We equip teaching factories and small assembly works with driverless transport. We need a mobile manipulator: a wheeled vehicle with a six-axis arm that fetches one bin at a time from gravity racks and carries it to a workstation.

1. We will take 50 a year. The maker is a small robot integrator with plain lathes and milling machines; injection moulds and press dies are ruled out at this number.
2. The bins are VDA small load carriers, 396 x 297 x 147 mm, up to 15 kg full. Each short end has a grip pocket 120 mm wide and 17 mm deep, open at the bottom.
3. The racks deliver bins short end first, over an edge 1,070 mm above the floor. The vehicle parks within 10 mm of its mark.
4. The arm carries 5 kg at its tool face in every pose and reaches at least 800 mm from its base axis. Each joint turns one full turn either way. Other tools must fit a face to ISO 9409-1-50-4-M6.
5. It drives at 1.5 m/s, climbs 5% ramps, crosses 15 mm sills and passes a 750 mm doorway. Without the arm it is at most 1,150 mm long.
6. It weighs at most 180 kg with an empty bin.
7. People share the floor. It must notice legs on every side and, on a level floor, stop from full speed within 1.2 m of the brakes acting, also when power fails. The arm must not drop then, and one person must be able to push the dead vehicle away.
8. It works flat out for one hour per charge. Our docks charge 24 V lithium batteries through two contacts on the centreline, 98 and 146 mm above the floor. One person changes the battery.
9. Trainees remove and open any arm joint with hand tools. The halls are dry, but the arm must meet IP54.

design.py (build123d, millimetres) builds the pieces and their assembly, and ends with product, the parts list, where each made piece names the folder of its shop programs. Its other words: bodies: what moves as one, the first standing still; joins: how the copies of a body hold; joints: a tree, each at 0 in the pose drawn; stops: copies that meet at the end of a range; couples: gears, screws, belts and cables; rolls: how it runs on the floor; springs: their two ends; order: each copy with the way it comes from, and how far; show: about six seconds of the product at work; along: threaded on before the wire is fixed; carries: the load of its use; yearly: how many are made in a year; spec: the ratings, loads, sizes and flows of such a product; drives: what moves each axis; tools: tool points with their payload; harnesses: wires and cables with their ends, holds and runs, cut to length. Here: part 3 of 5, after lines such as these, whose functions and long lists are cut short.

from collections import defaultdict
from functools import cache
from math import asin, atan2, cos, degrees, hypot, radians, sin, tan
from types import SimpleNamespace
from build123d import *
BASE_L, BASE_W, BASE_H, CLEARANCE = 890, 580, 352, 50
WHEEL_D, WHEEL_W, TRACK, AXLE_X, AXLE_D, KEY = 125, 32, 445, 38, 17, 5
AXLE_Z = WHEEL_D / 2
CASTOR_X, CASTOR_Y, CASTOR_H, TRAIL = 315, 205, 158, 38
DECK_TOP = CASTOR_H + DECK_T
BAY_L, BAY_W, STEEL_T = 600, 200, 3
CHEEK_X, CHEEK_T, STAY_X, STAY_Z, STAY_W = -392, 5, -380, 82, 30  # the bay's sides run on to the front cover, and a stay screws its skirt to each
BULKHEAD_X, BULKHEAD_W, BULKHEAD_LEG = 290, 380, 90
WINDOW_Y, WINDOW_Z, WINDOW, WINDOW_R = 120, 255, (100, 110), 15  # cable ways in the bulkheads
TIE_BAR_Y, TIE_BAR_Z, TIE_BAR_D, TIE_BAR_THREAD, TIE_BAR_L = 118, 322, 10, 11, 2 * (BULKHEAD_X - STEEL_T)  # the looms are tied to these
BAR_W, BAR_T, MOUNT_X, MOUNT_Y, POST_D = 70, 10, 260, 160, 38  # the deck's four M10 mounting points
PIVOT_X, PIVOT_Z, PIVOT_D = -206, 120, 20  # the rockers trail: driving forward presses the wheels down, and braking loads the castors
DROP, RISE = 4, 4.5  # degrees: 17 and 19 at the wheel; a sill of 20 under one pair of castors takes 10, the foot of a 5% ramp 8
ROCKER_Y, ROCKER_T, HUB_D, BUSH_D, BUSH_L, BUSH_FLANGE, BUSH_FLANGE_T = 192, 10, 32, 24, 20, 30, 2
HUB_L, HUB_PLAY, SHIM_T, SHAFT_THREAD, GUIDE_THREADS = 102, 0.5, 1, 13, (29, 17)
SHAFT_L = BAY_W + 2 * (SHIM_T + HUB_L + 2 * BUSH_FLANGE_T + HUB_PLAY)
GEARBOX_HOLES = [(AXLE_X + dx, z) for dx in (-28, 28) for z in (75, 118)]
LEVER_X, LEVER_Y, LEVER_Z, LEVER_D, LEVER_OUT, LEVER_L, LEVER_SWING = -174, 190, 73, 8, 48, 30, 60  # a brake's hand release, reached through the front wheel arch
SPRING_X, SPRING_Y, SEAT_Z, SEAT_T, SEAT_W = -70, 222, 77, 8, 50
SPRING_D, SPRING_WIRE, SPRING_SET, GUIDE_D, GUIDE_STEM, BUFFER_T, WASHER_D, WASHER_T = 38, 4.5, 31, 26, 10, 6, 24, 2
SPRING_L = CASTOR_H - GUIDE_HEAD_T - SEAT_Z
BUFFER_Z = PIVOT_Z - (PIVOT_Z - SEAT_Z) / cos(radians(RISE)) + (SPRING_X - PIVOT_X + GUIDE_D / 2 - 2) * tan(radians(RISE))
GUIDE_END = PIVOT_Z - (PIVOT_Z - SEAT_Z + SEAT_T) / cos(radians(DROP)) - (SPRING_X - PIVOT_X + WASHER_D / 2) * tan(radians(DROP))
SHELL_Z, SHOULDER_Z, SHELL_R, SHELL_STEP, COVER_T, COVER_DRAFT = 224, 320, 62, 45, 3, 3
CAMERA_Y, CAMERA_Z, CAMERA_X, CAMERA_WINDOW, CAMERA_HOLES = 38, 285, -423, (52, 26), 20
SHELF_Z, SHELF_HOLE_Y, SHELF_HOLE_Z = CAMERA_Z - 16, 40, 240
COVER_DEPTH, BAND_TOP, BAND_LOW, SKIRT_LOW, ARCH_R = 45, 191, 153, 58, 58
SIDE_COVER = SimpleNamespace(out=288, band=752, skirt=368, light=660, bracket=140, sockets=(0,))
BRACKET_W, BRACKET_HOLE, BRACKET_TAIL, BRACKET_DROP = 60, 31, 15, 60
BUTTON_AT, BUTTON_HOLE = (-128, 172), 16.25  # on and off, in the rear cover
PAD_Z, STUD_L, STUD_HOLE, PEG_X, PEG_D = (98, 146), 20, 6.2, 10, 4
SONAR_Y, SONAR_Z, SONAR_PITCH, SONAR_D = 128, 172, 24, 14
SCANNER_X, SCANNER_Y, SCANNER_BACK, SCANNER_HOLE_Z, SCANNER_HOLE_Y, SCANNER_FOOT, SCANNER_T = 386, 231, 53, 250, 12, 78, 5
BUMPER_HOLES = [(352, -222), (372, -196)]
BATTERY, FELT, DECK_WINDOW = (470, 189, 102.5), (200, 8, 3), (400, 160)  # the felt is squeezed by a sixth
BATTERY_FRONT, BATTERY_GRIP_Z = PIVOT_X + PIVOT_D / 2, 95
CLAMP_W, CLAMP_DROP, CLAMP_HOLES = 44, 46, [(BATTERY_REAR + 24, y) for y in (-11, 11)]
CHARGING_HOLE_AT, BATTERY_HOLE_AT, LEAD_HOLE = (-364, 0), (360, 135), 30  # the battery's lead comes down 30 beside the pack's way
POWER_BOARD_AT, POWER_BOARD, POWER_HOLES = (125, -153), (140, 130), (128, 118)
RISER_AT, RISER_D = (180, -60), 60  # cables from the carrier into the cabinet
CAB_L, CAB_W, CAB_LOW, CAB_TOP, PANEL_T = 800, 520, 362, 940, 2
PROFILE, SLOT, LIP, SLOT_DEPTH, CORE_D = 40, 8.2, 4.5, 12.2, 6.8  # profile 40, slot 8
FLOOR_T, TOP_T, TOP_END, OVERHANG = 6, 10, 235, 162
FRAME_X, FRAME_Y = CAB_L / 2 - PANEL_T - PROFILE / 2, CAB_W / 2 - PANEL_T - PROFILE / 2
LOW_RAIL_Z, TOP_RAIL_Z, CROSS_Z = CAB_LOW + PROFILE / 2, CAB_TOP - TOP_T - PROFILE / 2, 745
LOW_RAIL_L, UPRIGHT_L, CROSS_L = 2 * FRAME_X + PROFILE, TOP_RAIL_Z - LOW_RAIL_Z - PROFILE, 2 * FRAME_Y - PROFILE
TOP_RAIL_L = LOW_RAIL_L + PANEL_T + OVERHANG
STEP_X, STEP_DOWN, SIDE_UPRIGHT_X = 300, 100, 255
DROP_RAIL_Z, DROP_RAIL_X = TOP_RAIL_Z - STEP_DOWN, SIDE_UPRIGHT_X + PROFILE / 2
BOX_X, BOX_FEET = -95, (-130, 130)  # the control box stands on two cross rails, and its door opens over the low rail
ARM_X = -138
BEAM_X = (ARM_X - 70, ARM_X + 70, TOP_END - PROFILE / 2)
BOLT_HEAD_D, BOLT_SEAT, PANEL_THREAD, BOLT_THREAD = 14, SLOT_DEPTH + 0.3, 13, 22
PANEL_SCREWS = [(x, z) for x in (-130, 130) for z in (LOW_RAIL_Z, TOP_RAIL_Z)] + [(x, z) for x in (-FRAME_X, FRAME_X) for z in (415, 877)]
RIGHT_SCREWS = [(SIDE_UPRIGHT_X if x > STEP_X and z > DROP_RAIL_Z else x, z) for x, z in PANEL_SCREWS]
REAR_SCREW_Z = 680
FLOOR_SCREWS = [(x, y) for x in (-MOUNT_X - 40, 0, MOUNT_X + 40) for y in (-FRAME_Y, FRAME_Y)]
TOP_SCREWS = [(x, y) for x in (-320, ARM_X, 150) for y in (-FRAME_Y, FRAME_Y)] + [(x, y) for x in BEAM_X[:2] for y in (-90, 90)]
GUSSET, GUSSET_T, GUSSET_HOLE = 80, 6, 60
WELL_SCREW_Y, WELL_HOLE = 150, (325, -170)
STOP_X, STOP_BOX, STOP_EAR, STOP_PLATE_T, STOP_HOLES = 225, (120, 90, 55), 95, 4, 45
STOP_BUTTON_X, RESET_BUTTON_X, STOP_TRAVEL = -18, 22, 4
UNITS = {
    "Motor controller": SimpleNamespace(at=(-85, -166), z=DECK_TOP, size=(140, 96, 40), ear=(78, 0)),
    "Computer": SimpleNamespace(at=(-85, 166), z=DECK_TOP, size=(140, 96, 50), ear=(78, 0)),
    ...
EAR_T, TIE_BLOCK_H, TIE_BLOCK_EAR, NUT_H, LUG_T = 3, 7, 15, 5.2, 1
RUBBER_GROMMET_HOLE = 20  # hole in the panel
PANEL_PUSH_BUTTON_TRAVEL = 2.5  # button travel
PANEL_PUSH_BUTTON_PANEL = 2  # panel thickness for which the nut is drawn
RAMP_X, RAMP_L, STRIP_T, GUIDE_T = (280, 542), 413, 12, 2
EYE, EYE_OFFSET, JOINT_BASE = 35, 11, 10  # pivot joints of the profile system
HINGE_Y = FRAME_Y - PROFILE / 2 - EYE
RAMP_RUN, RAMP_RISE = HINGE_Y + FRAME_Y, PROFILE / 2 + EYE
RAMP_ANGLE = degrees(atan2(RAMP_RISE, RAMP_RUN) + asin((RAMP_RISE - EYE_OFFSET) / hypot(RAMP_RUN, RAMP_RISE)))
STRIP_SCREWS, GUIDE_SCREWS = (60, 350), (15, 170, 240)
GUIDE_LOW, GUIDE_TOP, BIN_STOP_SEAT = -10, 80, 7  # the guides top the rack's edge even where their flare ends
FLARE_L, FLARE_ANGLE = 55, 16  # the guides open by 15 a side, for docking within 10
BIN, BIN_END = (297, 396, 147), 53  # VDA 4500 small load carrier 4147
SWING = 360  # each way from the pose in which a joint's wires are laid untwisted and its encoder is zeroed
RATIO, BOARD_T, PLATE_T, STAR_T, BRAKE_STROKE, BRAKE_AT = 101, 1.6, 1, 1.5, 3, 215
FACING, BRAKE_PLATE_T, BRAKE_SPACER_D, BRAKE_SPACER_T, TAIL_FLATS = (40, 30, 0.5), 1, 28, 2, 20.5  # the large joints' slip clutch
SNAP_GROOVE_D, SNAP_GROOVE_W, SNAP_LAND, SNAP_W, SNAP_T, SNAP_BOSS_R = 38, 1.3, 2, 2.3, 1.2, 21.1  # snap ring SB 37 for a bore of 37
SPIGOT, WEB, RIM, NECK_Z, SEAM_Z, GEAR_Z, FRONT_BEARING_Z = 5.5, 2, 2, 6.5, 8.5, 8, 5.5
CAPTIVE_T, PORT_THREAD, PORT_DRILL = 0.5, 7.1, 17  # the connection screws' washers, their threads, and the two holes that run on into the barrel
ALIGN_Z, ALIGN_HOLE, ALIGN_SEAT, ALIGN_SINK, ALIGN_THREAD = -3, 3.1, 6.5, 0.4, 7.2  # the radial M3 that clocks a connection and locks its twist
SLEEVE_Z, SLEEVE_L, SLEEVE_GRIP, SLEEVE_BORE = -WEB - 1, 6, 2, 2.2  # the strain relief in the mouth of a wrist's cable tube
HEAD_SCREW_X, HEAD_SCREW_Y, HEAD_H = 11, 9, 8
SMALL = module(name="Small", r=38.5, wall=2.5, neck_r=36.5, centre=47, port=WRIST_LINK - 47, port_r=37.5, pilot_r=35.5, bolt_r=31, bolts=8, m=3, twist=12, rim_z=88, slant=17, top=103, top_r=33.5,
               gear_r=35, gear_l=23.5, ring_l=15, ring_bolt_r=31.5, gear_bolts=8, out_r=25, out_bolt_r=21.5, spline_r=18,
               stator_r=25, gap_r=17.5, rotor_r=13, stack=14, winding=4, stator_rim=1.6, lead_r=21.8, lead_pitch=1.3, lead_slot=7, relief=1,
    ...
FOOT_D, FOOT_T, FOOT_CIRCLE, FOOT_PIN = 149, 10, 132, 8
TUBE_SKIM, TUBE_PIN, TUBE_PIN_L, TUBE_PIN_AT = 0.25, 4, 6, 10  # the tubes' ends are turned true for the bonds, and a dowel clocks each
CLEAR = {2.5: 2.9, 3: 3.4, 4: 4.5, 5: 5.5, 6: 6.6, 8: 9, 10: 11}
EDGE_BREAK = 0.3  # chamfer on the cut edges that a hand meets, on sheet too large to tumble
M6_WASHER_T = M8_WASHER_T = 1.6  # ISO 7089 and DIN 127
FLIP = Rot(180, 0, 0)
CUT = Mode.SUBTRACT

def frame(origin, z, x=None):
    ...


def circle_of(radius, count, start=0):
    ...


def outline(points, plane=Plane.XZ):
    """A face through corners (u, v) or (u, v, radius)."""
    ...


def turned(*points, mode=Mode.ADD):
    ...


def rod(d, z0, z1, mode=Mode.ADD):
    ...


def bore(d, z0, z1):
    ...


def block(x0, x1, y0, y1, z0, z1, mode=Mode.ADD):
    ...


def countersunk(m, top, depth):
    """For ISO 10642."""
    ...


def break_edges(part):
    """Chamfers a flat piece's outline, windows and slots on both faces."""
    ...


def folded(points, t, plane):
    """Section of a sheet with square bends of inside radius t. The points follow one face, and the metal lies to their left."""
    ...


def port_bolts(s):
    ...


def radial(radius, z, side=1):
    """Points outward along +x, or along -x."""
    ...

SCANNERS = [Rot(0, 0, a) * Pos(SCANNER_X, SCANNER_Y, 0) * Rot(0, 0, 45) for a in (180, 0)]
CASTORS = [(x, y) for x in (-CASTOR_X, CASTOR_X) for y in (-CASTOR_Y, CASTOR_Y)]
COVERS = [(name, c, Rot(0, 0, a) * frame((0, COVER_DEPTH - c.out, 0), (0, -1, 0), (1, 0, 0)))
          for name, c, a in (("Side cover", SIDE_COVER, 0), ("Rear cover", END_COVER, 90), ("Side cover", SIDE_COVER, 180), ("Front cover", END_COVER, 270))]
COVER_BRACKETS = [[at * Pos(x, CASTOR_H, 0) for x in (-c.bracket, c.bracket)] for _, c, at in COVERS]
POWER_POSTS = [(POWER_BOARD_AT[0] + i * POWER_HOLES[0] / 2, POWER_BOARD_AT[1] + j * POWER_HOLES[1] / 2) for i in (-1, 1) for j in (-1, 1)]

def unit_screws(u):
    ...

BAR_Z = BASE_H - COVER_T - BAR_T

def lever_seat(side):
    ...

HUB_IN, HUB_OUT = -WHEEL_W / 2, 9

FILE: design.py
def make_floor_plate():
    with BuildPart() as part:
        with BuildSketch():
            RectangleRounded(CAB_L - 20, CAB_W - 22, 12)
            with GridLocations(2 * MOUNT_X, 2 * MOUNT_Y, 2, 2):
                Circle(CLEAR[10] / 2, mode=CUT)
            with Locations(FLOOR_SCREWS):
                Circle(CLEAR[6] / 2, mode=CUT)
            with Locations(RISER_AT):
                Circle(RISER_D / 2, mode=CUT)
            with Locations([p for u in UNITS.values() if u.z == CAB_LOW for p in unit_screws(u)]):
                Circle(2.5, mode=CUT)
        extrude(amount=FLOOR_T)
    return part.part


def make_top_plate():
    with BuildPart() as part:
        block(-LOW_RAIL_L / 2, TOP_END, PANEL_T - CAB_W / 2, CAB_W / 2 - PANEL_T, 0, TOP_T)
        with Locations(TOP_SCREWS):
            bore(CLEAR[6], 0, TOP_T)
        with Locations((ARM_X, 0)):
            bore(LEAD_HOLE, 0, TOP_T)  # the arm's lead
            with Locations(circle_of(FOOT_CIRCLE / 2, 4, 45)):
                bore(8, 0, TOP_T)
            with Locations(circle_of(FOOT_CIRCLE / 2, 2, 90)):
                bore(FOOT_PIN - 0.02, 0, TOP_T)
    return part.part


def panel(points, holes, d, vents=None):
    with BuildPart() as part:
        extrude(outline(points, Plane.XY), PANEL_T)
        if vents:
            extrude(vents, PANEL_T, mode=CUT)
        break_edges(part)
        with Locations(holes):
            bore(d, 0, PANEL_T)
    return part.part


def sheet_corners(width):
    return [(-width / 2, CAB_LOW, 1), (width / 2, CAB_LOW, 1), (width / 2, CAB_TOP, 1), (-width / 2, CAB_TOP, 1)]


def make_left_panel():
    return panel(sheet_corners(CAB_L), PANEL_SCREWS + [(STOP_X + STOP_EAR, TOP_RAIL_Z)], 7)


def make_right_panel():
    low, high, _, front = sheet_corners(CAB_L)
    step = DROP_RAIL_Z + PROFILE / 2
    return panel([low, high, (CAB_L / 2, step, 1), (STEP_X, step, 6), (STEP_X, CAB_TOP, 1), front], RIGHT_SCREWS, 7)


def make_front_panel():
    return panel(sheet_corners(CAB_W - 2 * PANEL_T), [(y, z) for y in (-FRAME_Y, FRAME_Y) for z in (LOW_RAIL_Z, TOP_RAIL_Z)], CLEAR[8])


def make_rear_panel():
    side, notch, top = CAB_W / 2 - PANEL_T, CROSS_L / 2 - 1, TOP_RAIL_Z - PROFILE / 2 - GUSSET - 1  # it ends under the gussets
    corners = [(-side, CAB_LOW), (side, CAB_LOW), (side, top - STEP_DOWN), (notch, top - STEP_DOWN), (notch, top), (-side, top)]
    with BuildSketch() as vents:  # for the control box
        with Locations((0, CAB_LOW + 90), (0, REAR_SCREW_Z - 20)):
            with GridLocations(110, 16, 3, 3):
                SlotOverall(90, 6)
    return panel([(*corner, 1) for corner in corners], [(y, z) for y in (-FRAME_Y, FRAME_Y) for z in (LOW_RAIL_Z, REAR_SCREW_Z)], CLEAR[8], vents.sketch)


WELL_Z = CROSS_Z + PROFILE / 2


def make_well_cover():
    """Shuts the cabinet under the ramp."""
    with BuildPart() as part:
        extrude(folded([(TOP_END, CAB_TOP - 2), (TOP_END, WELL_Z), (LOW_RAIL_L / 2 - 1, WELL_Z)], PANEL_T, Plane.XZ), CROSS_L / 2 - 1, both=True)
        with Locations((FRAME_X, -WELL_SCREW_Y), (FRAME_X, WELL_SCREW_Y)):
            bore(7, WELL_Z, WELL_Z + PANEL_T)
        with Locations(WELL_HOLE):
            bore(RUBBER_GROMMET_HOLE, WELL_Z, WELL_Z + PANEL_T)
    return part.part


def make_stop_plate():
    x, y = STOP_BOX[0] / 2 + 4, STOP_BOX[1] / 2
    with BuildPart() as part:
        extrude(outline([(-STOP_EAR - 22, 0, 14), (-x, -y, 8), (x, -y, 8), (STOP_EAR + 22, 0, 14), (x, y, 8), (-x, y, 8)], Plane.XY), STOP_PLATE_T)
        with GridLocations(2 * STOP_EAR, 0, 2, 1):
            bore(7, 0, STOP_PLATE_T)
        with Locations([Pos(x, 0, 0) * FLIP for x in (-STOP_HOLES, STOP_HOLES)]):
            countersunk(4, 0, STOP_PLATE_T)
    return part.part


def make_stop_box():
    length, width, depth = STOP_BOX
    with BuildPart() as part:
        with BuildSketch():
            RectangleRounded(length, width, 6)
        extrude(amount=depth)
        fillet(part.edges().group_by(Axis.Z)[-1], 2.5)
        with BuildSketch(Plane.XY.offset(depth - 16)):  # seam of the lid
            Rectangle(length + 2, width + 2)
            RectangleRounded(length - 1.2, width - 1.2, 5.4, mode=CUT)
        extrude(amount=0.8, mode=CUT)
        with GridLocations(length - 18, width - 18, 2, 2):  # the lid's sunk screws
            bore(7, depth - 6, depth)
        with GridLocations(2 * STOP_HOLES, 0, 2, 1):
            bore(4, 0, 8)
        with Locations((STOP_BUTTON_X, 0)):
            rod(30, depth, depth + 10)
            bore(18.2, depth - STOP_TRAVEL, depth + 10)
    return part.part


def make_stop_button():
    with BuildPart() as part:
        turned((0, 0), (9, 0), (9, 15), (20, 17), (20, 30, 8), (0, 32))
    return part.part


def make_reset_button():
    with BuildPart() as part:
        turned((0, 0), (14.5, 0), (14.5, 8, 2), (11, 8), (11, 6), (0, 6))
    return part.part


def make_stop_gland():
    with BuildPart() as part:
        with BuildSketch():
            RegularPolygon(10, 6)
        extrude(amount=4)
        turned((0, 4), (8.5, 4), (8.5, 16, 4), (0, 16))
    return part.part


def make_gusset():
    with BuildPart() as part:
        extrude(outline([(0, 0), (GUSSET, 0), (GUSSET, -50), (10, -GUSSET), (0, -GUSSET)]), PROFILE / 2 - 1, both=True)
        block(GUSSET_T, GUSSET, -14, 14, -GUSSET_T, -GUSSET, CUT)
        with Locations([frame((x, 0, -26), (0, 1, 0)) for x in (24, 58)]):
            bore(22, -PROFILE, PROFILE)
        with Locations(Pos(GUSSET_HOLE, 0, -GUSSET_T), frame((0, 0, -GUSSET_HOLE), (1, 0, 0))):
            bore(CLEAR[6], 0, GUSSET_T)
    return part.part


def make_tie_block():
    """A tie passes under its bridge either way."""
    with BuildPart() as part:
        block(-8, 8, -8, 8, 0, TIE_BLOCK_H)
        block(0, TIE_BLOCK_EAR + 7, -8, 8, 0, PANEL_T)
        with Locations(Rot(0, 0, 0), Rot(0, 0, 90)):
            block(-8, 8, -3, 3, PANEL_T, TIE_BLOCK_H - 2, CUT)
        with Locations((TIE_BLOCK_EAR, 0)):
            bore(CLEAR[6], 0, PANEL_T)
    return part.part


def make_end_cap(extra=0):
    with BuildPart() as part:
        with BuildSketch():
            with Locations((0, extra / 2)):
                RectangleRounded(PROFILE, PROFILE + extra, 4)
        extrude(amount=4)
        rod(CORE_D + 0.04, -10, 0)
    return part.part


# ---- Bin ramp ----
def joint_cheek(width):
    extrude(outline([(-PROFILE / 2, 0), (PROFILE / 2, 0), (PROFILE / 2, EYE + 12, 14), (-PROFILE / 2, EYE + 12, 14)], Plane.YZ), width / 2, both=True)


def make_pivot_fork():
    with BuildPart() as part:
        joint_cheek(PROFILE)
        block(-10, 10, -PROFILE, PROFILE, JOINT_BASE, 2 * EYE, CUT)
        bore(CLEAR[8], 0, JOINT_BASE)
        with Locations(frame((0, 0, EYE), (1, 0, 0))):
            bore(6.2, 0, PROFILE / 2)
            bore(6, -PROFILE / 2, 0)
    return part.part


def make_pivot_knuckle():
    with BuildPart() as part:
        joint_cheek(20)
        with Locations((0, EYE_OFFSET)):
            bore(CLEAR[8], 0, JOINT_BASE)
            bore(14.5, JOINT_BASE, 2 * EYE)
        with Locations(frame((0, 0, EYE), (1, 0, 0))):
            bore(6.2, -10, 10)
    return part.part


def make_slide_strip():
    with BuildPart() as part:
        block(0, RAMP_L, -PROFILE / 2, PROFILE / 2, 0, STRIP_T)
        with Locations([(x, 0) for x in STRIP_SCREWS]):
            countersunk(6, STRIP_T, STRIP_T)
    return part.part


def bin_guide_blank():
    """z = 0 lies on the rail, and the upper end flares away from it."""
    knee, flare = RAMP_L - FLARE_L, radians(FLARE_ANGLE)
    tip = Vector(knee + FLARE_L * cos(flare), FLARE_L * sin(flare))
    section = [(-18, 0), (knee, 0, 2 * GUIDE_T), (tip.X, tip.Y), (tip.X - GUIDE_T * sin(flare), tip.Y + GUIDE_T * cos(flare)), (knee - GUIDE_T * tan(flare / 2), GUIDE_T, GUIDE_T), (-18, GUIDE_T)]
    with BuildPart() as part:
        extrude(outline(section, Plane.XZ.offset(-GUIDE_LOW)), GUIDE_TOP - GUIDE_LOW, dir=(0, 1, 0))
        with Locations([(x, 0) for x in GUIDE_SCREWS]):
            bore(CLEAR[6], 0, GUIDE_T)
    return part.part


def make_bin_guide():
    blank = bin_guide_blank()
    with BuildPart() as part:
        add(blank)
        foot, *_, tip = part.faces().sort_by(Axis.X)
        chamfer(part.faces().filter_by(Axis.Y).edges() + (foot.edges() + tip.edges()).filter_by(Axis.Y), EDGE_BREAK)
    return part.part


def make_outer_bin_guide():
    guide = make_bin_guide()
    with BuildPart() as part:
        add(guide)
        mirror(about=Plane.XY, mode=Mode.REPLACE)
    return part.part


RAMP = Pos(0, HINGE_Y, TOP_RAIL_Z) * Rot(-RAMP_ANGLE, 0, 0) * Pos(0, 0, EYE_OFFSET)


def make_bin_stop():
    low, high = [(RAMP * Pos(0, BIN_END, z)).position - Vector(0, FRAME_Y, CAB_TOP - TOP_T) for z in (30, 56)]
    with BuildPart() as part:
        extrude(outline([(-12, 0), (PROFILE / 2 - 0.5, 0), (PROFILE / 2 - 0.5, high.Z, 2), (high.Y, high.Z, 1), (low.Y, low.Z), (low.Y, BIN_STOP_SEAT), (-12, BIN_STOP_SEAT)], Plane.YZ), PROFILE / 2, both=True)
        bore(CLEAR[8], 0, BIN_STOP_SEAT)
        bore(17, BIN_STOP_SEAT, high.Z)
    return part.part


def make_bin():
    w, l, h = BIN[0] / 2, BIN[1] / 2, BIN[2]
    long_ribs, short_ribs = (-178, -140, -2, 140, 178), (62, 104, 132)
    with BuildPart() as pockets:  # one side and one end, between the ribs
        for y0, y1 in zip(long_ribs, long_ribs[1:]):
            for z0, z1 in ((16, h - 36), (h - 33, h - 18), (h - 15, h - 3)):
                block(w - 11, w, y0 + 1.5, y1 - 1.5, z0, z1)
        for k in (-1, 1):
            for x0, x1 in zip(short_ribs, short_ribs[1:]):
                for z0, z1 in ((16, h - 66), (h - 63, h - 28)):
                    block(k * (x0 + 1.5), k * (x1 - 1.5), l - 20, l, z0, z1)
            block(k * 63.5, k * 84, l - 20, l, h - 25, h - 3)
            block(k * 120, k * 130.5, l - 20, l, h - 25, h - 3)
        extrude(outline([(-60, 6), (60, 6), (60, h - 82), (0, h - 92, 150), (-60, h - 82)], Plane.XZ.offset(-l)), 20)
        block(-60, 60, l - 20, l - 3, 6, h - 6)  # grip pocket behind the label plate
    with BuildPart() as part:
        with BuildSketch(Plane.XY.offset(6)):
            RectangleRounded(2 * w, 2 * l, 12)
        extrude(amount=h - 6)
        block(14 - w, w - 14, 20 - l, l - 20, 0, 6)
        with BuildSketch(Plane.XY.offset(4)):
            RectangleRounded(2 * w - 33, 2 * l - 46, 5)
        extrude(amount=h, mode=CUT)
        with PolarLocations(0, 2):
            add(pockets.part, mode=CUT)
    return part.part


# ---- Fasteners ----
def make_screw(kind, m, length):
    across = {2.5: 4.5, 3: 5.5, 4: 7, 5: 8.5, 6: 10, 8: 13, 10: 16}[m]
    shank = [(m / 2, 0.12 * m - length), (0.38 * m, -length), (0, -length)]
    with BuildPart() as part:
        if kind == "ISO4762":
            top = m
            turned((0, m), (across / 2 - 0.1 * m, m), (across / 2, 0.9 * m), (across / 2, 0), (m / 2, 0), *shank)
        elif kind == "ISO10642":
            top = 0
            turned((0, 0), (1.12 * m, 0), (m / 2, -0.62 * m), *shank)
        else:
            r, top = {3: 2.85, 4: 3.8, 5: 4.75, 6: 5.25, 8: 7}[m], 0.55 * m
            washer = [(r, 0.2 * m), (8.5, 0.2 * m), (8.5, 0)] if kind == "flanged" else [(r, 0.08 * m), (r, 0)]
            turned((0, top), (0.4 * m, top), (0.78 * r, 0.33 * m), *washer, (m / 2, 0), *shank)
        with BuildSketch(Plane.XY.offset(top)):
            RegularPolygon((0.4 if kind == "ISO4762" else 0.31) * m, 6, major_radius=False)
        extrude(amount=-0.35 * m, mode=CUT)
    return part.part


def make_connection_screw(m, length):
    """A hexagon screw with a captive washer, whose underside is the origin."""
    across, head = {3: (5.5, 2), 4: (7, 2.8)}[m]
    with BuildPart() as part:
        turned((0, CAPTIVE_T), (m, CAPTIVE_T), (m, 0), (m / 2, 0), (m / 2, CAPTIVE_T + 0.12 * m - length), (0.38 * m, CAPTIVE_T - length), (0, CAPTIVE_T - length))
        with BuildSketch(Plane.XY.offset(CAPTIVE_T)):
            RegularPolygon(across / 2, 6, major_radius=False)
        extrude(amount=head)
    return part.part


def make_nut(m, across, height, collar=0):
    """The collar of a lock nut holds its nylon ring."""
    with BuildPart() as part:
        with BuildSketch():
            RegularPolygon(across / 2, 6, major_radius=False)
        extrude(amount=height)
        rod(0.88 * across, 0, height + collar)
        bore(m, 0, height + collar)
    return part.part


def make_lock_washer():
    with BuildPart() as part:
        turned((3.05, 0), (5.9, 0), (5.9, M6_WASHER_T), (3.05, M6_WASHER_T))
        block(0, 6, -0.3, 0.3, 0, M6_WASHER_T, CUT)
    return part.part


def make_dowel(d, length):
    with BuildPart() as part:
        rod(d, 0, length)
        chamfer(part.edges().filter_by(GeomType.CIRCLE), 0.5)
    return part.part


def make_standoff(length):
    with BuildPart() as part:
        with BuildSketch():
            RegularPolygon(2.75, 6, major_radius=False, rotation=30)
        extrude(amount=length)
        rod(3, -6, 0)
        bore(3, length - min(length - 0.5, 7), length)
    return part.part

def make_hammer_nut():
    """Drawn turned and tight, with the slot along x and the profile's face at z = 0."""
    with BuildPart() as part:
        extrude(outline([(-3.9, -9.5, 3.5), (3.9, -9.5), (3.9, 9.5, 3.5), (-3.9, 9.5)], Plane.XY.offset(-LIP - 5)), 5)
        extrude(outline([(-9.5, -LIP), (-9.5, -LIP - 2.5), (-7, -LIP - 5), (7, -LIP - 5), (9.5, -LIP - 2.5), (9.5, -LIP)], Plane.YZ), 4, both=True, mode=Mode.INTERSECT)
        extrude(outline([(-3.9, -3.9, 3.5), (3.9, -3.9), (3.9, 3.9, 3.5), (-3.9, 3.9)], Plane.XY.offset(-LIP)), 2.2)
        bore(6, -SLOT_DEPTH, 0)
    return part.part


def make_slot_nut():
    half = [(3.9, 1.2 - LIP), (3.9, -LIP), (6.75, -LIP), (6.75, -LIP - 4), (4.5, -LIP - 6.4)]
    with BuildPart() as part:
        extrude(outline(half + [(-y, z) for y, z in reversed(half)], Plane.YZ), 11, both=True)
        bore(8, -SLOT_DEPTH, 0)
    return part.part


# ---- Places, joins and order of assembly ----
PLACES, BODIES = defaultdict(list), defaultdict(list, chassis=[])
ORDER, JOINS, JOINTS, DRIVES, COUPLES, STOPS, SPRINGS = [], [], [], [], [], [], []
SCREWS = {"Cap screw": "ISO4762", "Button screw": "ISO7380", "Countersunk screw": "ISO10642", "Panel screw": "flanged"}
X, Y, Z, BACK = (1, 0, 0), (0, 1, 0), (0, 0, 1), (0, 0, -1)


def point(at, *p):
    return [round(v, 3) for v in (at * Pos(*p or (0, 0, 0))).position]


def way(at, direction=Z):
    return [round(v, 6) for v in (at * Pos(*direction)).position - at.position]


def place(piece, at, body="chassis"):
    PLACES[piece].append(at)
    BODIES[body].append(f"{piece}-{len(PLACES[piece])}")
    return BODIES[body][-1]


def put(steps, copies, direction=Z, travel=60, **more):
    steps.append({"put": copies, "from": direction, "travel": travel, **more})


def fit(steps, piece, at, body="chassis", side=Z, travel=60):
    """Places one copy, which comes from that side of its own frame."""
    copy = place(piece, at, body)
    put(steps, [copy], way(at, side), travel)
    return copy


def fit_all(steps, piece, places, body="chassis", side=Z, travel=60):
    copies = [place(piece, at, body) for at in places]
    put(steps, copies, way(places[0], side), travel)
    return copies


def mount(steps, name, group, direction=Z, travel=200, **more):
    steps.append({"group": name, "steps": group})
    put(steps, ["@" + name], direction, travel, **more)


def hinge(name, on, moves, at, **more):
    JOINTS.append({"name": name, "type": "hinge", "on": on, "moves": moves, "at": point(at), "axis": way(at), **more})


def twist(at, angle):
    return {"at": point(at), "axis": way(at), "angle": angle}


def hammer_nuts(steps, seats):
    for at in seats:
        put(steps, [place("Hammer nut", at)], way(at), 30, turn=twist(at, 90))
    return seats


def lifted(places, height):
    return [at * Pos(0, 0, height) for at in places]


def washers(steps, seats, body):
    """Lays one on each seat, and gives the seats on top of them."""
    fit_all(steps, "Washer M6", seats, body)
    return lifted(seats, M6_WASHER_T)


def shaft_end(steps, at, body="chassis", washer="End washer", length=12):
    copy = fit(steps, washer, at, body)
    fit(steps, "Lock washer", at * Pos(0, 0, WASHER_T), body)
    fit(steps, f"Button screw M6x{length}", at * Pos(0, 0, WASHER_T + M6_WASHER_T), body)
    return copy


def build_chassis():
    """MAG-welded in a jig that takes the castor holes and the four M10, and coated as one; the cross shaft is welded from inside the bay."""
    deck = fit(ORDER, "Deck", Pos(0, 0, CASTOR_H))
    bay = fit(ORDER, "Battery bay", Pos(), side=BACK)
    shaft = fit(ORDER, "Cross shaft", frame((PIVOT_X, -SHAFT_L / 2, PIVOT_Z), Y), travel=480)
    JOINS.extend([[bay, deck, "weld"], [shaft, bay, "weld"]])
    for cheek in fit_all(ORDER, "Bay cheek", [frame((0, k * (BAY_W - CHEEK_T) / 2, 0), (0, -1, 0), X) for k in (-1, 1)], side=(-1, 0, 0), travel=120):
        JOINS.extend([[cheek, bay, "weld"], [cheek, deck, "weld"]])
    for end in (Pos(), Rot(0, 0, 180)):
        wall = fit(ORDER, "Bulkhead", end, travel=200)
        bar = fit(ORDER, "Load bar", end * Pos(MOUNT_X, 0, BAR_Z))
        JOINS.extend([[wall, deck, "weld"], [bar, wall, "weld"]])
    for k in (-1, 1):
        for y, z, out, sheet in ((BAY_W / 2 - STEEL_T, BATTERY_GRIP_Z, (0, -k, 0), bay), (DECK_WINDOW[1] / 2 + 6, CASTOR_H, BACK, deck)):
            JOINS.append([fit(ORDER, "Battery felt", frame((BATTERY_FRONT + BATTERY[0] / 2, k * y, z), out, X), side=X, travel=500), sheet, "glue"])


def build_drive(name, k):
    """On the bench the long screw draws the guide down on the spring, which is captive from then on.
    The drive slides on as one, and comes off behind the side cover by two screws."""
    rocker, wheel, release, steps = f"{name} rocker", f"{name} wheel", f"{name} brake release", []
    across = lambda x, y, z: frame((x, k * y, z), (0, k, 0), X)
    pivot, axle, spring = across(PIVOT_X, BAY_W / 2 + SHIM_T + BUSH_FLANGE_T, PIVOT_Z), across(AXLE_X, TRACK / 2, AXLE_Z), Pos(SPRING_X, k * SPRING_Y, 0)
    swing = frame(pivot.position, (0, -1, 0))
    fit(ORDER, "Thrust washer", across(PIVOT_X, BAY_W / 2, PIVOT_Z), travel=150)
    plate = fit(steps, "Rocker plate", frame((0, k * (ROCKER_Y + ROCKER_T / 2) + ROCKER_T / 2, 0), (0, -1, 0), X), rocker)
    hub = fit(steps, "Rocker hub", pivot, rocker, BACK)
    seat = fit(steps, "Spring seat", spring * Pos(0, 0, SEAT_Z - SEAT_T), rocker, (0, k, 0))
    JOINS.extend([[hub, plate, "weld"], [seat, plate, "weld"]])
    JOINS.extend([fit(steps, "Pivot bush", end, rocker), hub, "press"] for end in (pivot * FLIP, pivot * Pos(0, 0, HUB_L)))
    motor, shaft = place(f"{name.title()} gearmotor", Pos(), rocker), place("Gearmotor shaft", axle, wheel)
    lever = place("Brake lever", lever_seat(k), release)
    put(steps, [motor, shaft, lever], (0, -k, 0), 150)
    fit_all(steps, "Button screw M6x20", [across(x, ROCKER_Y + ROCKER_T, z) for x, z in GEARBOX_HOLES], rocker)
    put(steps, [place("Drive wheel hub", axle, wheel), place("Drive wheel tyre", axle, wheel)], (0, k, 0))
    shaft_end(steps, axle * Pos(0, 0, HUB_OUT), wheel)
    coil, aside = fit(steps, "Wheel spring", spring * Pos(0, 0, SEAT_Z), travel=120), []
    guide = fit(aside, "Spring guide", spring)
    buffer = fit(aside, "Rocker buffer", spring * Pos(0, 0, BUFFER_Z), side=BACK)
    JOINS.append([buffer, guide, "glue"])
    mount(steps, f"{name} guide", aside, travel=120)
    washer = shaft_end(steps, spring * Pos(0, 0, GUIDE_END) * FLIP, length=30)
    mount(ORDER, f"{name} drive", steps, (0, k, 0))
    shaft_end(ORDER, across(PIVOT_X, SHAFT_L / 2, PIVOT_Z), washer="Pivot washer")
    fit(ORDER, "Countersunk screw M6x20", spring * Pos(0, 0, DECK_TOP))
    hinge(rocker, "chassis", rocker, swing, range=[-DROP, RISE])
    hinge(wheel, rocker, wheel, frame(axle.position, (0, -1, 0)))
    hinge(release, rocker, release, frame(lever_seat(k).position, Y), range=[0, LEVER_SWING], holds_by=[motor, lever])  # its own detent
    STOPS.extend([{"joint": rocker, "at": RISE, "between": [seat, buffer]}, {"joint": rocker, "at": -DROP, "between": [seat, washer]}])
    SPRINGS.append({"copy": coil, "from": [rocker, point(spring, 0, 0, SEAT_Z)], "to": ["chassis", point(spring, 0, 0, SEAT_Z + SPRING_L)]})
    DRIVES.append({"joint": wheel, "by": [motor, shaft], "rated": 7, "peak": 20, "speed": 1375, "brake": True})  # 1.5 m/s ahead, 0.3 in reverse


def build_castors():
    for n, (x, y) in enumerate(CASTORS, 1):
        fork, wheel, at, axle = f"castor {n} swivel", f"castor {n} wheel", Pos(x, y, CASTOR_H), frame((x + TRAIL, y, AXLE_Z), (0, -1, 0))
        put(ORDER, [place("Castor head", at), place("Castor fork", at, fork), place("Castor centre", axle, wheel), place("Castor tyre", axle, wheel)], BACK, 170)
        hinge(fork, "chassis", fork, at)
        hinge(wheel, fork, wheel, axle)
    fit_all(ORDER, "Cap screw M10x20", [Pos(x, y, DECK_TOP) for x, y in CASTORS])


def build_unit(name, **move):
    u = UNITS[name]
    ORDER.append({"put": [place(name, Pos(*u.at, u.z))], **(move or {"from": Z, "travel": 220})})
    fit_all(ORDER, "Cap screw M5x8", [Pos(x, y, u.z + EAR_T) for x, y in unit_screws(u)])


POWER_BOARD_Z = DECK_TOP + 12


def build_electrics():
    JOINS.extend([fit(ORDER, "Deck grommet", Pos(*at, CASTOR_H)), "Deck-1", "snap"] for at in (CHARGING_HOLE_AT, BATTERY_HOLE_AT))
    for n, wall in enumerate(PLACES["Bulkhead"], 1):
        JOINS.extend([fit(ORDER, "Edge strip", wall * frame((BULKHEAD_X, k * WINDOW_Y, WINDOW_Z), X, Y)), f"Bulkhead-{n}", "snap"] for k in (-1, 1))
    for name, u in UNITS.items():
        if u.z == DECK_TOP:
            build_unit(name)
    fit_all(ORDER, "Standoff M3x12", [Pos(x, y, DECK_TOP) for x, y in POWER_POSTS])
    fit(ORDER, "Power board", Pos(*POWER_BOARD_AT, POWER_BOARD_Z), travel=200)
    fit_all(ORDER, "Button screw M3x8", [Pos(x, y, POWER_BOARD_Z + BOARD_T) for x, y in POWER_POSTS])
    for k in (-1, 1):
        ORDER.append({"put": [place("Tie bar", frame((-TIE_BAR_L / 2, k * TIE_BAR_Y, TIE_BAR_Z), X))], "path": [[0, 0, -30], [900, 0, 0]]})
        for i in (-1, 1):
            fit(ORDER, "Cap screw M5x12", frame((i * BULKHEAD_X, k * TIE_BAR_Y, TIE_BAR_Z), (i, 0, 0)))
    for n, at in enumerate(SCANNERS, 1):
        steps = []
        fit(steps, "Laser scanner", at)
        fit(steps, "Scanner bracket", at, side=(-1, 0, 0))
        fit_all(steps, "Cap screw M5x12", [at * frame((-SCANNER_BACK - SCANNER_T, y, SCANNER_HOLE_Z), (-1, 0, 0)) for y in (-SCANNER_HOLE_Y, SCANNER_HOLE_Y)])
        mount(ORDER, f"scanner {n}", steps)
        fit_all(ORDER, "Cap screw M5x12", [at * Pos(-SCANNER_FOOT, y, DECK_TOP + SCANNER_T) for y in (-SCANNER_HOLE_Y, SCANNER_HOLE_Y)])


def build_battery():
    """It slides into the bay from the rear, under the finished robot, while its lead hangs aside; the lead is plugged last."""
    fit(ORDER, "Battery", Pos(), side=X, travel=650)
    ORDER.append({"put": [place("Battery clamp", Pos())], "path": [[0, 0, -10], [200, 0, 0]]})
    fit_all(ORDER, "Cap screw M5x8", [Pos(x, y, CASTOR_H - STEEL_T) * FLIP for x, y in CLAMP_HOLES])


def build_covers():
    """Each comes off by two screws, the front one by four: the battery lies behind the rear one, the fuses behind the left one."""
    stays = [frame((STAY_X, k * BAY_W / 2, STAY_Z), (0, k, 0), X) for k in (-1, 1)]
    for n, ((name, c, at), seats) in enumerate(zip(COVERS, COVER_BRACKETS), 1):
        steps, kind = [], "Side" if c is SIDE_COVER else "End"
        shell = fit(steps, name, at)
        light = fit(steps, f"{kind} diffuser", at, side=Y)
        bonded = [light, *fit_all(steps, "Cover bracket", seats, side=BACK, travel=90)]
        JOINS.append([fit(steps, f"{kind} LED strip", at, side=BACK), light, "glue"])
        if name == "Front cover":
            bonded += fit_all(steps, "Skirt stay", stays, side=X, travel=90)
            bonded += fit_all(steps, "Ultrasonic sensor", [at * Pos(y, SONAR_Z, COVER_DEPTH) for y in (-SONAR_Y, SONAR_Y)], side=BACK, travel=90)
            fit_all(steps, "Charging contact", [at * Pos(0, z, COVER_DEPTH) for z in PAD_Z])
            for piece, back in (("End washer", 0), ("Nut M6", WASHER_T), ("Nut M6", WASHER_T + NUT_H + LUG_T)):
                fit_all(steps, piece, [at * Pos(0, z, COVER_DEPTH - COVER_T - back) * FLIP for z in PAD_Z], travel=90)
        if name == "Rear cover":
            face = at * Pos(*BUTTON_AT, COVER_DEPTH)
            put(steps, [place("Power switch", face), place("Power button", face, "power button")], way(face))
            fit(steps, "Power switch nut", face * Pos(0, 0, PANEL_PUSH_BUTTON_PANEL - COVER_T), side=BACK)
            JOINTS.append({"name": "power button", "type": "slide", "on": "chassis", "moves": "power button", "at": point(face), "axis": way(face, BACK), "range": [0, PANEL_PUSH_BUTTON_TRAVEL]})
        JOINS.extend([copy, shell, "glue"] for copy in bonded)
        mount(ORDER, f"cover {n}", steps, way(at), 120)
        fit_all(ORDER, "Cap screw M5x8", [b * frame((0, -STEEL_T, -BRACKET_HOLE), (0, -1, 0)) for b in seats])
    for seat in lifted(stays, STEEL_T):
        fit(ORDER, "Cap screw M5x8", seat)


def build_shell():
    for corner in (Pos(), Rot(0, 0, 180)):
        fit(ORDER, "Corner bumper", corner, travel=220)
        fit_all(ORDER, "Cap screw M5x8", [corner * Pos(x, y, DECK_TOP + EAR_T) for x, y in BUMPER_HOLES])
    steps = []
    fit(steps, "Camera shelf", Pos())
    fit_all(steps, "Depth camera", [Pos(CAMERA_X, y, CAMERA_Z) for y in (-CAMERA_Y, CAMERA_Y)])
    fit_all(steps, "Button screw M3x8", [Pos(CAMERA_X, y + dy, SHELF_Z - PANEL_T) * FLIP for y in (-CAMERA_Y, CAMERA_Y) for dy in (-CAMERA_HOLES, CAMERA_HOLES)])
    mount(ORDER, "cameras", steps, (-1, 0, 0))
    fit_all(ORDER, "Cap screw M5x12", [frame((-BULKHEAD_X - PANEL_T, y, SHELF_HOLE_Z), (-1, 0, 0)) for y in (-SHELF_HOLE_Y, SHELF_HOLE_Y)])
    ORDER.append({"put": [place("Lock nut M5", frame((STEEL_T - BULKHEAD_X, y, SHELF_HOLE_Z), X)) for y in (-SHELF_HOLE_Y, SHELF_HOLE_Y)], "path": [[100, 0, 0], [0, 0, 200]]})
    fit(ORDER, "Top shell", Pos(), travel=160)


def build_cabinet():
    steps, sides, bolt = [], (-1, 1), PROFILE / 2 - BOLT_SEAT
    corners, mounts = [(i * FRAME_X, k * FRAME_Y) for i in sides for k in sides], [Pos(i * MOUNT_X, k * MOUNT_Y, 0) for i in sides for k in sides]
    uprights = [*(("Upright", *p, TOP_RAIL_Z) for p in corners[:3]), ("Side upright", SIDE_UPRIGHT_X, FRAME_Y, TOP_RAIL_Z), ("Short upright", *corners[3], DROP_RAIL_Z)]
    rail = lambda k, z, x=-LOW_RAIL_L / 2: frame((x, k * FRAME_Y, z), X, Y)
    beams = [(-FRAME_X, CROSS_Z), (FRAME_X, CROSS_Z), *((BOX_X + x, LOW_RAIL_Z) for x in BOX_FEET), *((x, TOP_RAIL_Z) for x in BEAM_X)]
    fit_all(steps, "Low rail", [rail(k, LOW_RAIL_Z) for k in sides], side=Y)
    for name, x, y, _ in uprights:
        fit(steps, name, Pos(x, y, LOW_RAIL_Z + PROFILE / 2) * Rot(0, 0, 0 if y > 0 else 180))
    fit_all(steps, "Cap screw M8x45", [Pos(x, y, LOW_RAIL_Z - bolt) * FLIP for _, x, y, _ in uprights])
    drop = fit(steps, "Drop rail", rail(1, DROP_RAIL_Z, DROP_RAIL_X), side=X)
    fit(steps, "Cap screw M8x45", frame((SIDE_UPRIGHT_X - bolt, FRAME_Y, DROP_RAIL_Z), (-1, 0, 0)))
    fit(steps, "Ramp post", Pos(RAMP_X[1], FRAME_Y, DROP_RAIL_Z + PROFILE / 2))
    fit(steps, "Cap screw M8x45", Pos(RAMP_X[1], FRAME_Y, DROP_RAIL_Z - bolt) * FLIP)
    left, right = (fit(steps, name, rail(k, TOP_RAIL_Z), side=Y) for k, name in zip(sides, ("Top rail", "Short rail")))
    forks = {-1: [frame((x, -FRAME_Y, CAB_TOP - TOP_T), Z, (-i, 0, 0)) for x, i in zip(RAMP_X, sides)],
             1: [frame((x, CROSS_L / 2, TOP_RAIL_Z), (0, -1, 0), (-i, 0, 0)) for x, i in zip(RAMP_X, sides)]}
    for seat in (*forks[-1], forks[1][0], BIN_STOPS[0]):
        put(steps, [place("Slot nut", seat)], X, 320 if seat.position.Y < 0 else 60)
    put(steps, [place("Slot nut", forks[1][1] * Rot(0, 0, 90))])
    fit_all(steps, "Cap screw M8x45", [Pos(x, y, z + bolt) for _, x, y, z in uprights])
    fit_all(steps, "Cross rail", [frame((x, -CROSS_L / 2, z), Y, Z) for x, z in beams], side=X)
    for k in sides:
        fit_all(steps, "Cap screw M8x45", [frame((x, k * (FRAME_Y + bolt), z), (0, k, 0)) for x, z in beams])
    for at in TIE_BLOCKS:
        seats = hammer_nuts(steps, [at * Pos(TIE_BLOCK_EAR, 0, 0)])
        fit(steps, "Tie block", at)
        fit_all(steps, "Button screw M6x12", lifted(seats, PANEL_T))
    seats = hammer_nuts(steps, [Pos(x, y, CAB_LOW) * FLIP for x, y in FLOOR_SCREWS])
    floor = fit(steps, "Floor plate", Pos(0, 0, CAB_LOW - FLOOR_T), side=BACK)
    JOINS.append([fit(steps, "Riser grommet", Pos(*RISER_AT, CAB_LOW - FLOOR_T)), floor, "snap"])
    fit_all(steps, "Button screw M6x16", lifted(seats, FLOOR_T))
    fit_all(ORDER, "Deck post", lifted(mounts, BASE_H - COVER_T))
    fit_all(ORDER, "Shell pad", lifted(mounts, BASE_H))
    mount(ORDER, "frame", steps)
    fit_all(ORDER, "Cap screw M10x25", lifted(mounts, CAB_LOW))
    box = UNITS["Control box"]
    seats = hammer_nuts(ORDER, [frame((x + foot, y, box.z), Z, Y) for x, y in unit_screws(box) for foot in BOX_FEET])
    ORDER.append({"put": [place("Control box", Pos(*box.at, box.z))], "path": [[0, 0, 5], [0, -480, 0]]})
    fit_all(ORDER, "Button screw M6x12", lifted(seats, EAR_T))
    build_unit("Converter", path=[[0, 0, PROFILE + 5], [0, -480, 0]])
    seats = hammer_nuts(ORDER, [frame((x, y, CAB_TOP - TOP_T), Z, X if abs(y) == FRAME_Y else Y) for x, y in TOP_SCREWS])
    top = fit(ORDER, "Top plate", Pos(0, 0, CAB_TOP - TOP_T))
    JOINS.append([fit(ORDER, "Arm grommet", Pos(ARM_X, 0, CAB_TOP - TOP_T)), top, "snap"])
    fit_all(ORDER, "Button screw M6x20", lifted(seats, TOP_T))
    seats = hammer_nuts(ORDER, [frame((FRAME_X, k * WELL_SCREW_Y, WELL_Z), Z, Y) for k in sides])
    well = fit(ORDER, "Well cover", Pos(), travel=100)
    fit_all(ORDER, "Button screw M6x12", lifted(seats, PANEL_T))
    JOINS.append([fit(ORDER, "Grommet", Pos(*WELL_HOLE, WELL_Z + PANEL_T)), well, "snap"])
    JOINS.append([fit(ORDER, "End cap", rail(1, TOP_RAIL_Z, STEP_X)), right, "press"])
    for k, beam, z in zip(sides, (left, drop), (TOP_RAIL_Z, DROP_RAIL_Z)):
        at = Pos(LOW_RAIL_L / 2, k * FRAME_Y, z - PROFILE / 2)
        seats = hammer_nuts(ORDER, [at * Pos(GUSSET_HOLE, 0, 0) * FLIP, at * frame((0, 0, -GUSSET_HOLE), X, Z)])
        fit(ORDER, "Gusset", at, side=(0, k, 0))
        for seat in lifted(seats, GUSSET_T):
            fit(ORDER, "Button screw M6x16", seat)
        fit_all(ORDER, "Pivot fork", forks[k])
        fit_all(ORDER, "Button screw M8x20", lifted(forks[k], JOINT_BASE))
        JOINS.append([fit(ORDER, "End cap", rail(k, z, TOP_RAIL_L - LOW_RAIL_L / 2)), beam, "press"])


def build_panels():
    for k, name, screws in ((1, "Right panel", RIGHT_SCREWS), (-1, "Left panel", PANEL_SCREWS + [(STOP_X + STOP_EAR, TOP_RAIL_Z)])):
        seats = hammer_nuts(ORDER, [frame((x, k * (CAB_W / 2 - PANEL_T), z), (0, k, 0), X if z in (LOW_RAIL_Z, TOP_RAIL_Z) else Z) for x, z in screws])
        ears = [at for at in seats if k < 0 and abs(at.position.X - STOP_X) <= STOP_EAR and at.position.Z > TOP_RAIL_Z - 1]
        fit(ORDER, name, frame((0, k * (CAB_W - PANEL_T) / 2 + PANEL_T / 2, 0), (0, -1, 0), X), side=(0, 0, -k))
        fit_all(ORDER, "Panel screw M6x12", lifted([at for at in seats if at not in ears], PANEL_T))
    steps, face = [], STOP_AT * Pos(0, 0, STOP_BOX[2])
    box, button = place("Stop box", STOP_AT), place("Stop button", face * Pos(STOP_BUTTON_X, 0, 0), "stop button")
    put(steps, [box, button, place("Reset button", face * Pos(RESET_BUTTON_X, 0, 0)), place("Stop box gland", STOP_GLAND)])
    fit(steps, "Stop plate", STOP_AT * Pos(0, 0, -STOP_PLATE_T), side=BACK)
    fit_all(steps, "Countersunk screw M4x10", [STOP_AT * Pos(x, 0, -STOP_PLATE_T) * FLIP for x in (-STOP_HOLES, STOP_HOLES)])
    mount(ORDER, "stop station", steps, (0, -1, 0))
    fit_all(ORDER, "Panel screw M6x16", lifted(ears, PANEL_T + STOP_PLATE_T))
    JOINTS.append({"name": "stop button", "type": "slide", "on": "chassis", "moves": "stop button", "at": point(face, STOP_BUTTON_X, 0, 0), "axis": Y, "range": [0, STOP_TRAVEL], "holds_by": [box, button]})  # its own latch
    fit(ORDER, "Front panel", frame((-CAB_L / 2, 0, 0), X, Y), side=BACK)
    fit_all(ORDER, "Button screw M8x12", [frame((-CAB_L / 2, y, z), (-1, 0, 0)) for y in (-FRAME_Y, FRAME_Y) for z in (LOW_RAIL_Z, TOP_RAIL_Z)])
    seats = hammer_nuts(ORDER, [frame((LOW_RAIL_L / 2, y, REAR_SCREW_Z), X, Z) for y in (-FRAME_Y, FRAME_Y)])
    fit(ORDER, "Rear panel", frame((LOW_RAIL_L / 2, 0, 0), X, Y), travel=100)
    fit_all(ORDER, "Panel screw M6x12", lifted(seats, PANEL_T))
    fit_all(ORDER, "Button screw M8x12", [frame((CAB_L / 2, y, LOW_RAIL_Z), X) for y in (-FRAME_Y, FRAME_Y)])


def build_ramp():
    strips = []
    for x, k in zip(RAMP_X, (-1, 1)):
        steps, at = [], Pos(x, 0, 0) * RAMP * frame((0, -EYE, 0), Z, (0, -1, 0))
        eyes = [Pos(x, HINGE_Y, TOP_RAIL_Z), Pos(x, -FRAME_Y, TOP_RAIL_Z + RAMP_RISE)]
        low, high = at * frame((0, 0, -EYE_OFFSET), (-1, 0, 0), (0, -1, 0)), eyes[1] * Rot(-RAMP_ANGLE, 0, 0) * Pos(0, 0, EYE) * Rot(0, 180, 0)
        rail = fit(steps, "Ramp rail", at * frame((0, 0, 0), X, Y))
        put(steps, [place("Slot nut", high * Pos(0, EYE_OFFSET, 0) * Rot(0, 0, 90))], way(at, X))
        for knuckle, screw in ((low, "Button screw M8x25"), (high, "Button screw M8x20")):
            fit(steps, "Pivot knuckle", knuckle)
            fit(steps, screw, knuckle * Pos(0, EYE_OFFSET, JOINT_BASE))
        seats = hammer_nuts(steps, [at * Pos(s, 0, PROFILE / 2) for s in STRIP_SCREWS])
        strips.append(fit(steps, "Slide strip", at * Pos(0, 0, PROFILE / 2)))
        fit_all(steps, "Countersunk screw M6x20", lifted(seats, STRIP_T))
        seats = hammer_nuts(steps, [at * frame((s, k * PROFILE / 2, 0), (0, k, 0), X) for s in GUIDE_SCREWS])
        fit(steps, "Bin guide" if k < 0 else "Outer bin guide", at * frame((0, k * PROFILE / 2, 0), (0, -1, 0), X), side=(0, 0, -k))
        fit_all(steps, "Button screw M6x12", lifted(seats, GUIDE_T))
        JOINS.append([fit(steps, "Ramp cap", at * frame((RAMP_L, 0, 0), X, Y)), rail, "press"])
        mount(ORDER, f"ramp {len(strips)}", steps)
        fit_all(ORDER, "Cap screw M6x40", [eye * frame((-k * PROFILE / 2, 0, 0), (-k, 0, 0)) for eye in eyes])
    box = fit(ORDER, "Bin", Pos(sum(RAMP_X) / 2, 0, 0) * RAMP * Pos(0, BIN_END - BIN[1] / 2, PROFILE / 2 + STRIP_T))
    JOINS.extend([box, strip, "rests"] for strip in strips)


def build_bin_stops():
    fit_all(ORDER, "Bin stop", BIN_STOPS)
    fit_all(ORDER, "Washer M8", lifted(BIN_STOPS, BIN_STOP_SEAT))
    fit_all(ORDER, "Button screw M8x20", lifted(BIN_STOPS, BIN_STOP_SEAT + M8_WASHER_T))


def lined_plate(steps, name, at, body, direction):
    """A brake plate with its facing, which rubs at z = 0."""
    aside = []
    plate = fit(aside, "Brake plate", at * Pos(0, 0, FACING[2]), body)
    facing = fit(aside, "Brake facing", at, body, BACK)
    JOINS.append([facing, plate, "glue"])
    mount(steps, name, aside, direction, 70)
    return facing


def build_joint(name, s, at, out, parent, child, housing_moves=False):
    """One module. at: the housing's frame; out: the frame of the face to which its output is screwed."""
    fixed, output = (child, parent) if housing_moves else (parent, child)
    rotor, brake, clutch, size, steps = f"{name} rotor", f"{name} brake", f"{name} brake slip", s.name, []
    up = lambda z: at * Pos(0, 0, z)
    case = fit(steps, f"{size} housing", at, fixed)
    rear = [place(f"{size} bearing inner", up(s.wall_z), rotor), place(f"{size} bearing outer", up(s.wall_z), fixed)]
    if s.snap_ring:  # the fixed bearing goes in first; a sleeve from the cap's end backs its inner ring while the shaft is pressed through
        put(steps, rear, way(at, BACK), 100)
        JOINS.append([fit(steps, "Snap ring", up(s.wall_z - SNAP_GROOVE_W), fixed, BACK, 100), case, "snap"])
    stator = place(f"{size} stator", at, fixed)
    windings = [place(f"{size} winding", end, fixed) for end in (up(s.stack_z) * FLIP, up(s.stack_top))]
    put(steps, [stator, *windings], way(at, BACK), 100)

    aside = []
    shaft = fit(aside, f"{size} motor shaft", at, rotor)
    magnets = fit(aside, f"{size} rotor", at, rotor, BACK, 100)
    if not s.snap_ring:
        put(aside, rear, way(at))
    mount(steps, f"{name} rotor set", aside, way(at, BACK), 120)
    aside = []
    partition = fit(aside, f"{size} seal plate", at, fixed)
    seal = fit(aside, f"{size} shaft seal", up(s.seal_z), fixed, BACK)
    mount(steps, f"{name} seal set", aside, way(at, BACK))

    flex, spline, cam = place(f"{size} flexspline", at, fixed), place(f"{size} circular spline", out, output), place(f"{size} wave generator", at, rotor)
    put(steps, [flex, spline, cam], way(at, BACK))
    fit_all(steps, f"Cap screw M{s.m}x{s.ring_l + s.m + 2}", [up(s.shoulder - s.ring_l) * p * FLIP for p in circle_of(s.ring_bolt_r, s.gear_bolts)], fixed)
    front = [place(f"{size} bearing inner", up(FRONT_BEARING_Z), rotor), place(f"{size} bearing outer", up(FRONT_BEARING_Z), output)]
    put(steps, front, way(at, BACK))
    fit(steps, f"{size} bearing spring", up(FRONT_BEARING_Z - s.wave_h), output, BACK)
    aside = []
    flange = fit(aside, f"{size} output flange", out, output)
    tube = fit(aside, f"{size} cable tube", out, output, BACK, 130)
    mount(steps, f"{name} output set", aside, way(at, BACK), 130)
    fit_all(steps, f"Cap screw M{s.m}x12", [out * Pos(0, 0, s.m - WEB) * p * FLIP for p in circle_of(s.out_bolt_r, s.gear_bolts)], output)

    if s.lined:
        fit(steps, "Brake spacer", up(s.wall_top), rotor)
        lined_plate(steps, f"{name} lower plate", up(s.star_z) * FLIP, rotor, way(at))
    star = fit(steps, f"{size} brake star", up(s.star_z), clutch)
    facing = lined_plate(steps, f"{name} upper plate", up(s.star_z + STAR_T), rotor, way(at)) if s.lined else None
    washer = fit(steps, f"{size} brake spring", up(s.spring_z), rotor)
    aside, magnet = [], up(s.board_top) * s.solenoid
    board = fit(aside, f"{size} drive board", up(s.board_z), fixed)
    solenoid, pin, spring = place("Brake solenoid", magnet, fixed), place("Brake pin", magnet, brake), place("Brake pin spring", magnet * Pos(0, 0, 14), fixed)
    put(aside, [solenoid, pin, spring], way(at))
    reader = fit(aside, "Ring reader", up(s.board_top) * Rot(0, 0, s.reader_angle) * Pos(s.disc_r, 0, 0), fixed)
    mount(steps, f"{name} board set", aside, way(at), 70)
    aside = []
    hub = fit(aside, f"{size} encoder hub", at, rotor)
    disc = fit(aside, f"{size} encoder disc", at, rotor)
    mount(steps, f"{name} encoder set", aside, way(at), 70)
    steps.append({"put": [place("Read head", up(s.board_top) * s.head, fixed)], "path": [way(at * s.head, (3.4, 0, 0)), way(at, (0, 0, 60))]})
    fit_all(steps, "Cap screw M2.5x16", [up(s.board_top + HEAD_H) * p for p in s.head_posts], fixed)
    put(steps, [place(f"{size} steady inner", up(s.steady_z), output), place(f"{size} steady outer", up(s.steady_z), rotor)], way(at))
    fit(steps, f"{size} magnet ring", out, output)
    fit(steps, f"{size} ring nut", out * Pos(0, 0, s.nut_z), output)
    fit_all(steps, f"Standoff M3x{s.standoffs[0]}", [up(s.board_top) * p for p in s.posts], fixed)
    plate = fit(steps, f"{size} cover plate", up(s.plate_z), fixed)
    fit_all(steps, f"Standoff M3x{s.standoffs[1]}", [up(s.plate_z + PLATE_T) * p for p in s.posts], fixed)
    sleeve = fit(steps, "Wire sleeve", out * Pos(0, 0, SLEEVE_Z), output, BACK) if s is SMALL else None
    bush = fit(steps, "Wire bush", up(s.plate_z), fixed)

    JOINS.extend([a, b, "glue"] for a, b in ((stator, case), (magnets, shaft), (disc, hub), (partition, case)))
    JOINS.extend([a, b, "press"] for a, b in ((rear[0], shaft), (front[0], shaft), (seal, partition), (cam, shaft), (tube, flange), (sleeve, tube)) if a)
    JOINS.extend([[solenoid, board, "solder"], [reader, board, "solder"], [bush, plate, "snap"]])
    hinge(name, parent, child, at, range=[-SWING, SWING])
    hinge(rotor, fixed, rotor, at)
    hinge(clutch, rotor, clutch, at, holds_by=[facing or washer, star])
    JOINTS.append({"name": brake, "type": "slide", "on": fixed, "moves": brake, "at": point(magnet), "axis": way(at), "range": [0, BRAKE_STROKE]})
    SPRINGS.append({"copy": spring, "from": [fixed, point(magnet, 0, 0, 14)], "to": [brake, point(magnet, 0, 0, 17)]})
    COUPLES.append({"follows": rotor, "drive": name, "ratio": -RATIO if housing_moves else RATIO, "between": [cam, spline], "unit": True})
    DRIVES.append({"joint": name, "by": [stator, magnets], "rated": s.rated, "peak": s.peak, "speed": 180, "brake": True})
    DRIVES.append({"joint": brake, "by": [solenoid, pin], "rated": 2, "peak": 5, "speed": 100})
    return SimpleNamespace(name=name, s=s, at=at, out=out, port=at * s.port_frame, body=fixed, steps=steps, case=case, board=board, bush=bush, sleeve=sleeve, winding=windings[1])


def connection_screws(steps, s, face, body):
    fit_all(steps, f"Hexagon screw M{s.m}x14", [face * Pos(0, 0, RIM) * p for p in port_bolts(s)], body)


def align(s, face, body):
    fit(ORDER, "Button screw M3x8", face * radial(s.port_r - ALIGN_SINK, ALIGN_Z), body, travel=20)


def hook_on(name, steps, s, face, body, flange_moves):
    """Keyhole connection: straight on, twisted to the stop, locked by the alignment screw, and tightened through the seam with a flat spanner.
    At 3 N m ten M4 hold 280 N m by friction; at 1.3 N m eight M3 hold 80."""
    k = 1 if flange_moves else -1
    mount(ORDER, name, steps, way(face, (0, 0, k)), 150, turn=twist(face, -k * s.twist))
    align(s, face, body)


def bond(steps, piece, at, side, pin, tube, body):
    """An end fitting, glued to its tube and clocked by a dowel."""
    fitting = fit(steps, piece, at, body, side)
    JOINS.extend([[fitting, tube, "glue"], [fit(steps, "Dowel 4x6", at * pin * Pos(0, 0, -TUBE_PIN_L), body), fitting, "press"]])


def seal_seam(s, at, body):
    """After the connection is tight."""
    ORDER.extend({"put": [place(f"{s.name} {kind} ring", at, body)], "in_place": "opened"} for kind in ("slide", "seam"))


def clamp_band(steps, piece, d, along, tube, body):
    at = frame(along.position, way(along, BACK), Vector(0, 1, 0).cross(Vector(way(along)))) * Rot(0, 0, 50)
    JOINS.append([fit(steps, piece, at, body, BACK, 250), tube, "clamp"])
    fit(steps, "Cap screw M3x20", at * frame((d / 2 + 7.5, 7, 0), Y), body)
    fit(steps, "Lock nut M3", at * frame((d / 2 + 7.5, -7, 0), (0, -1, 0), Z), body)
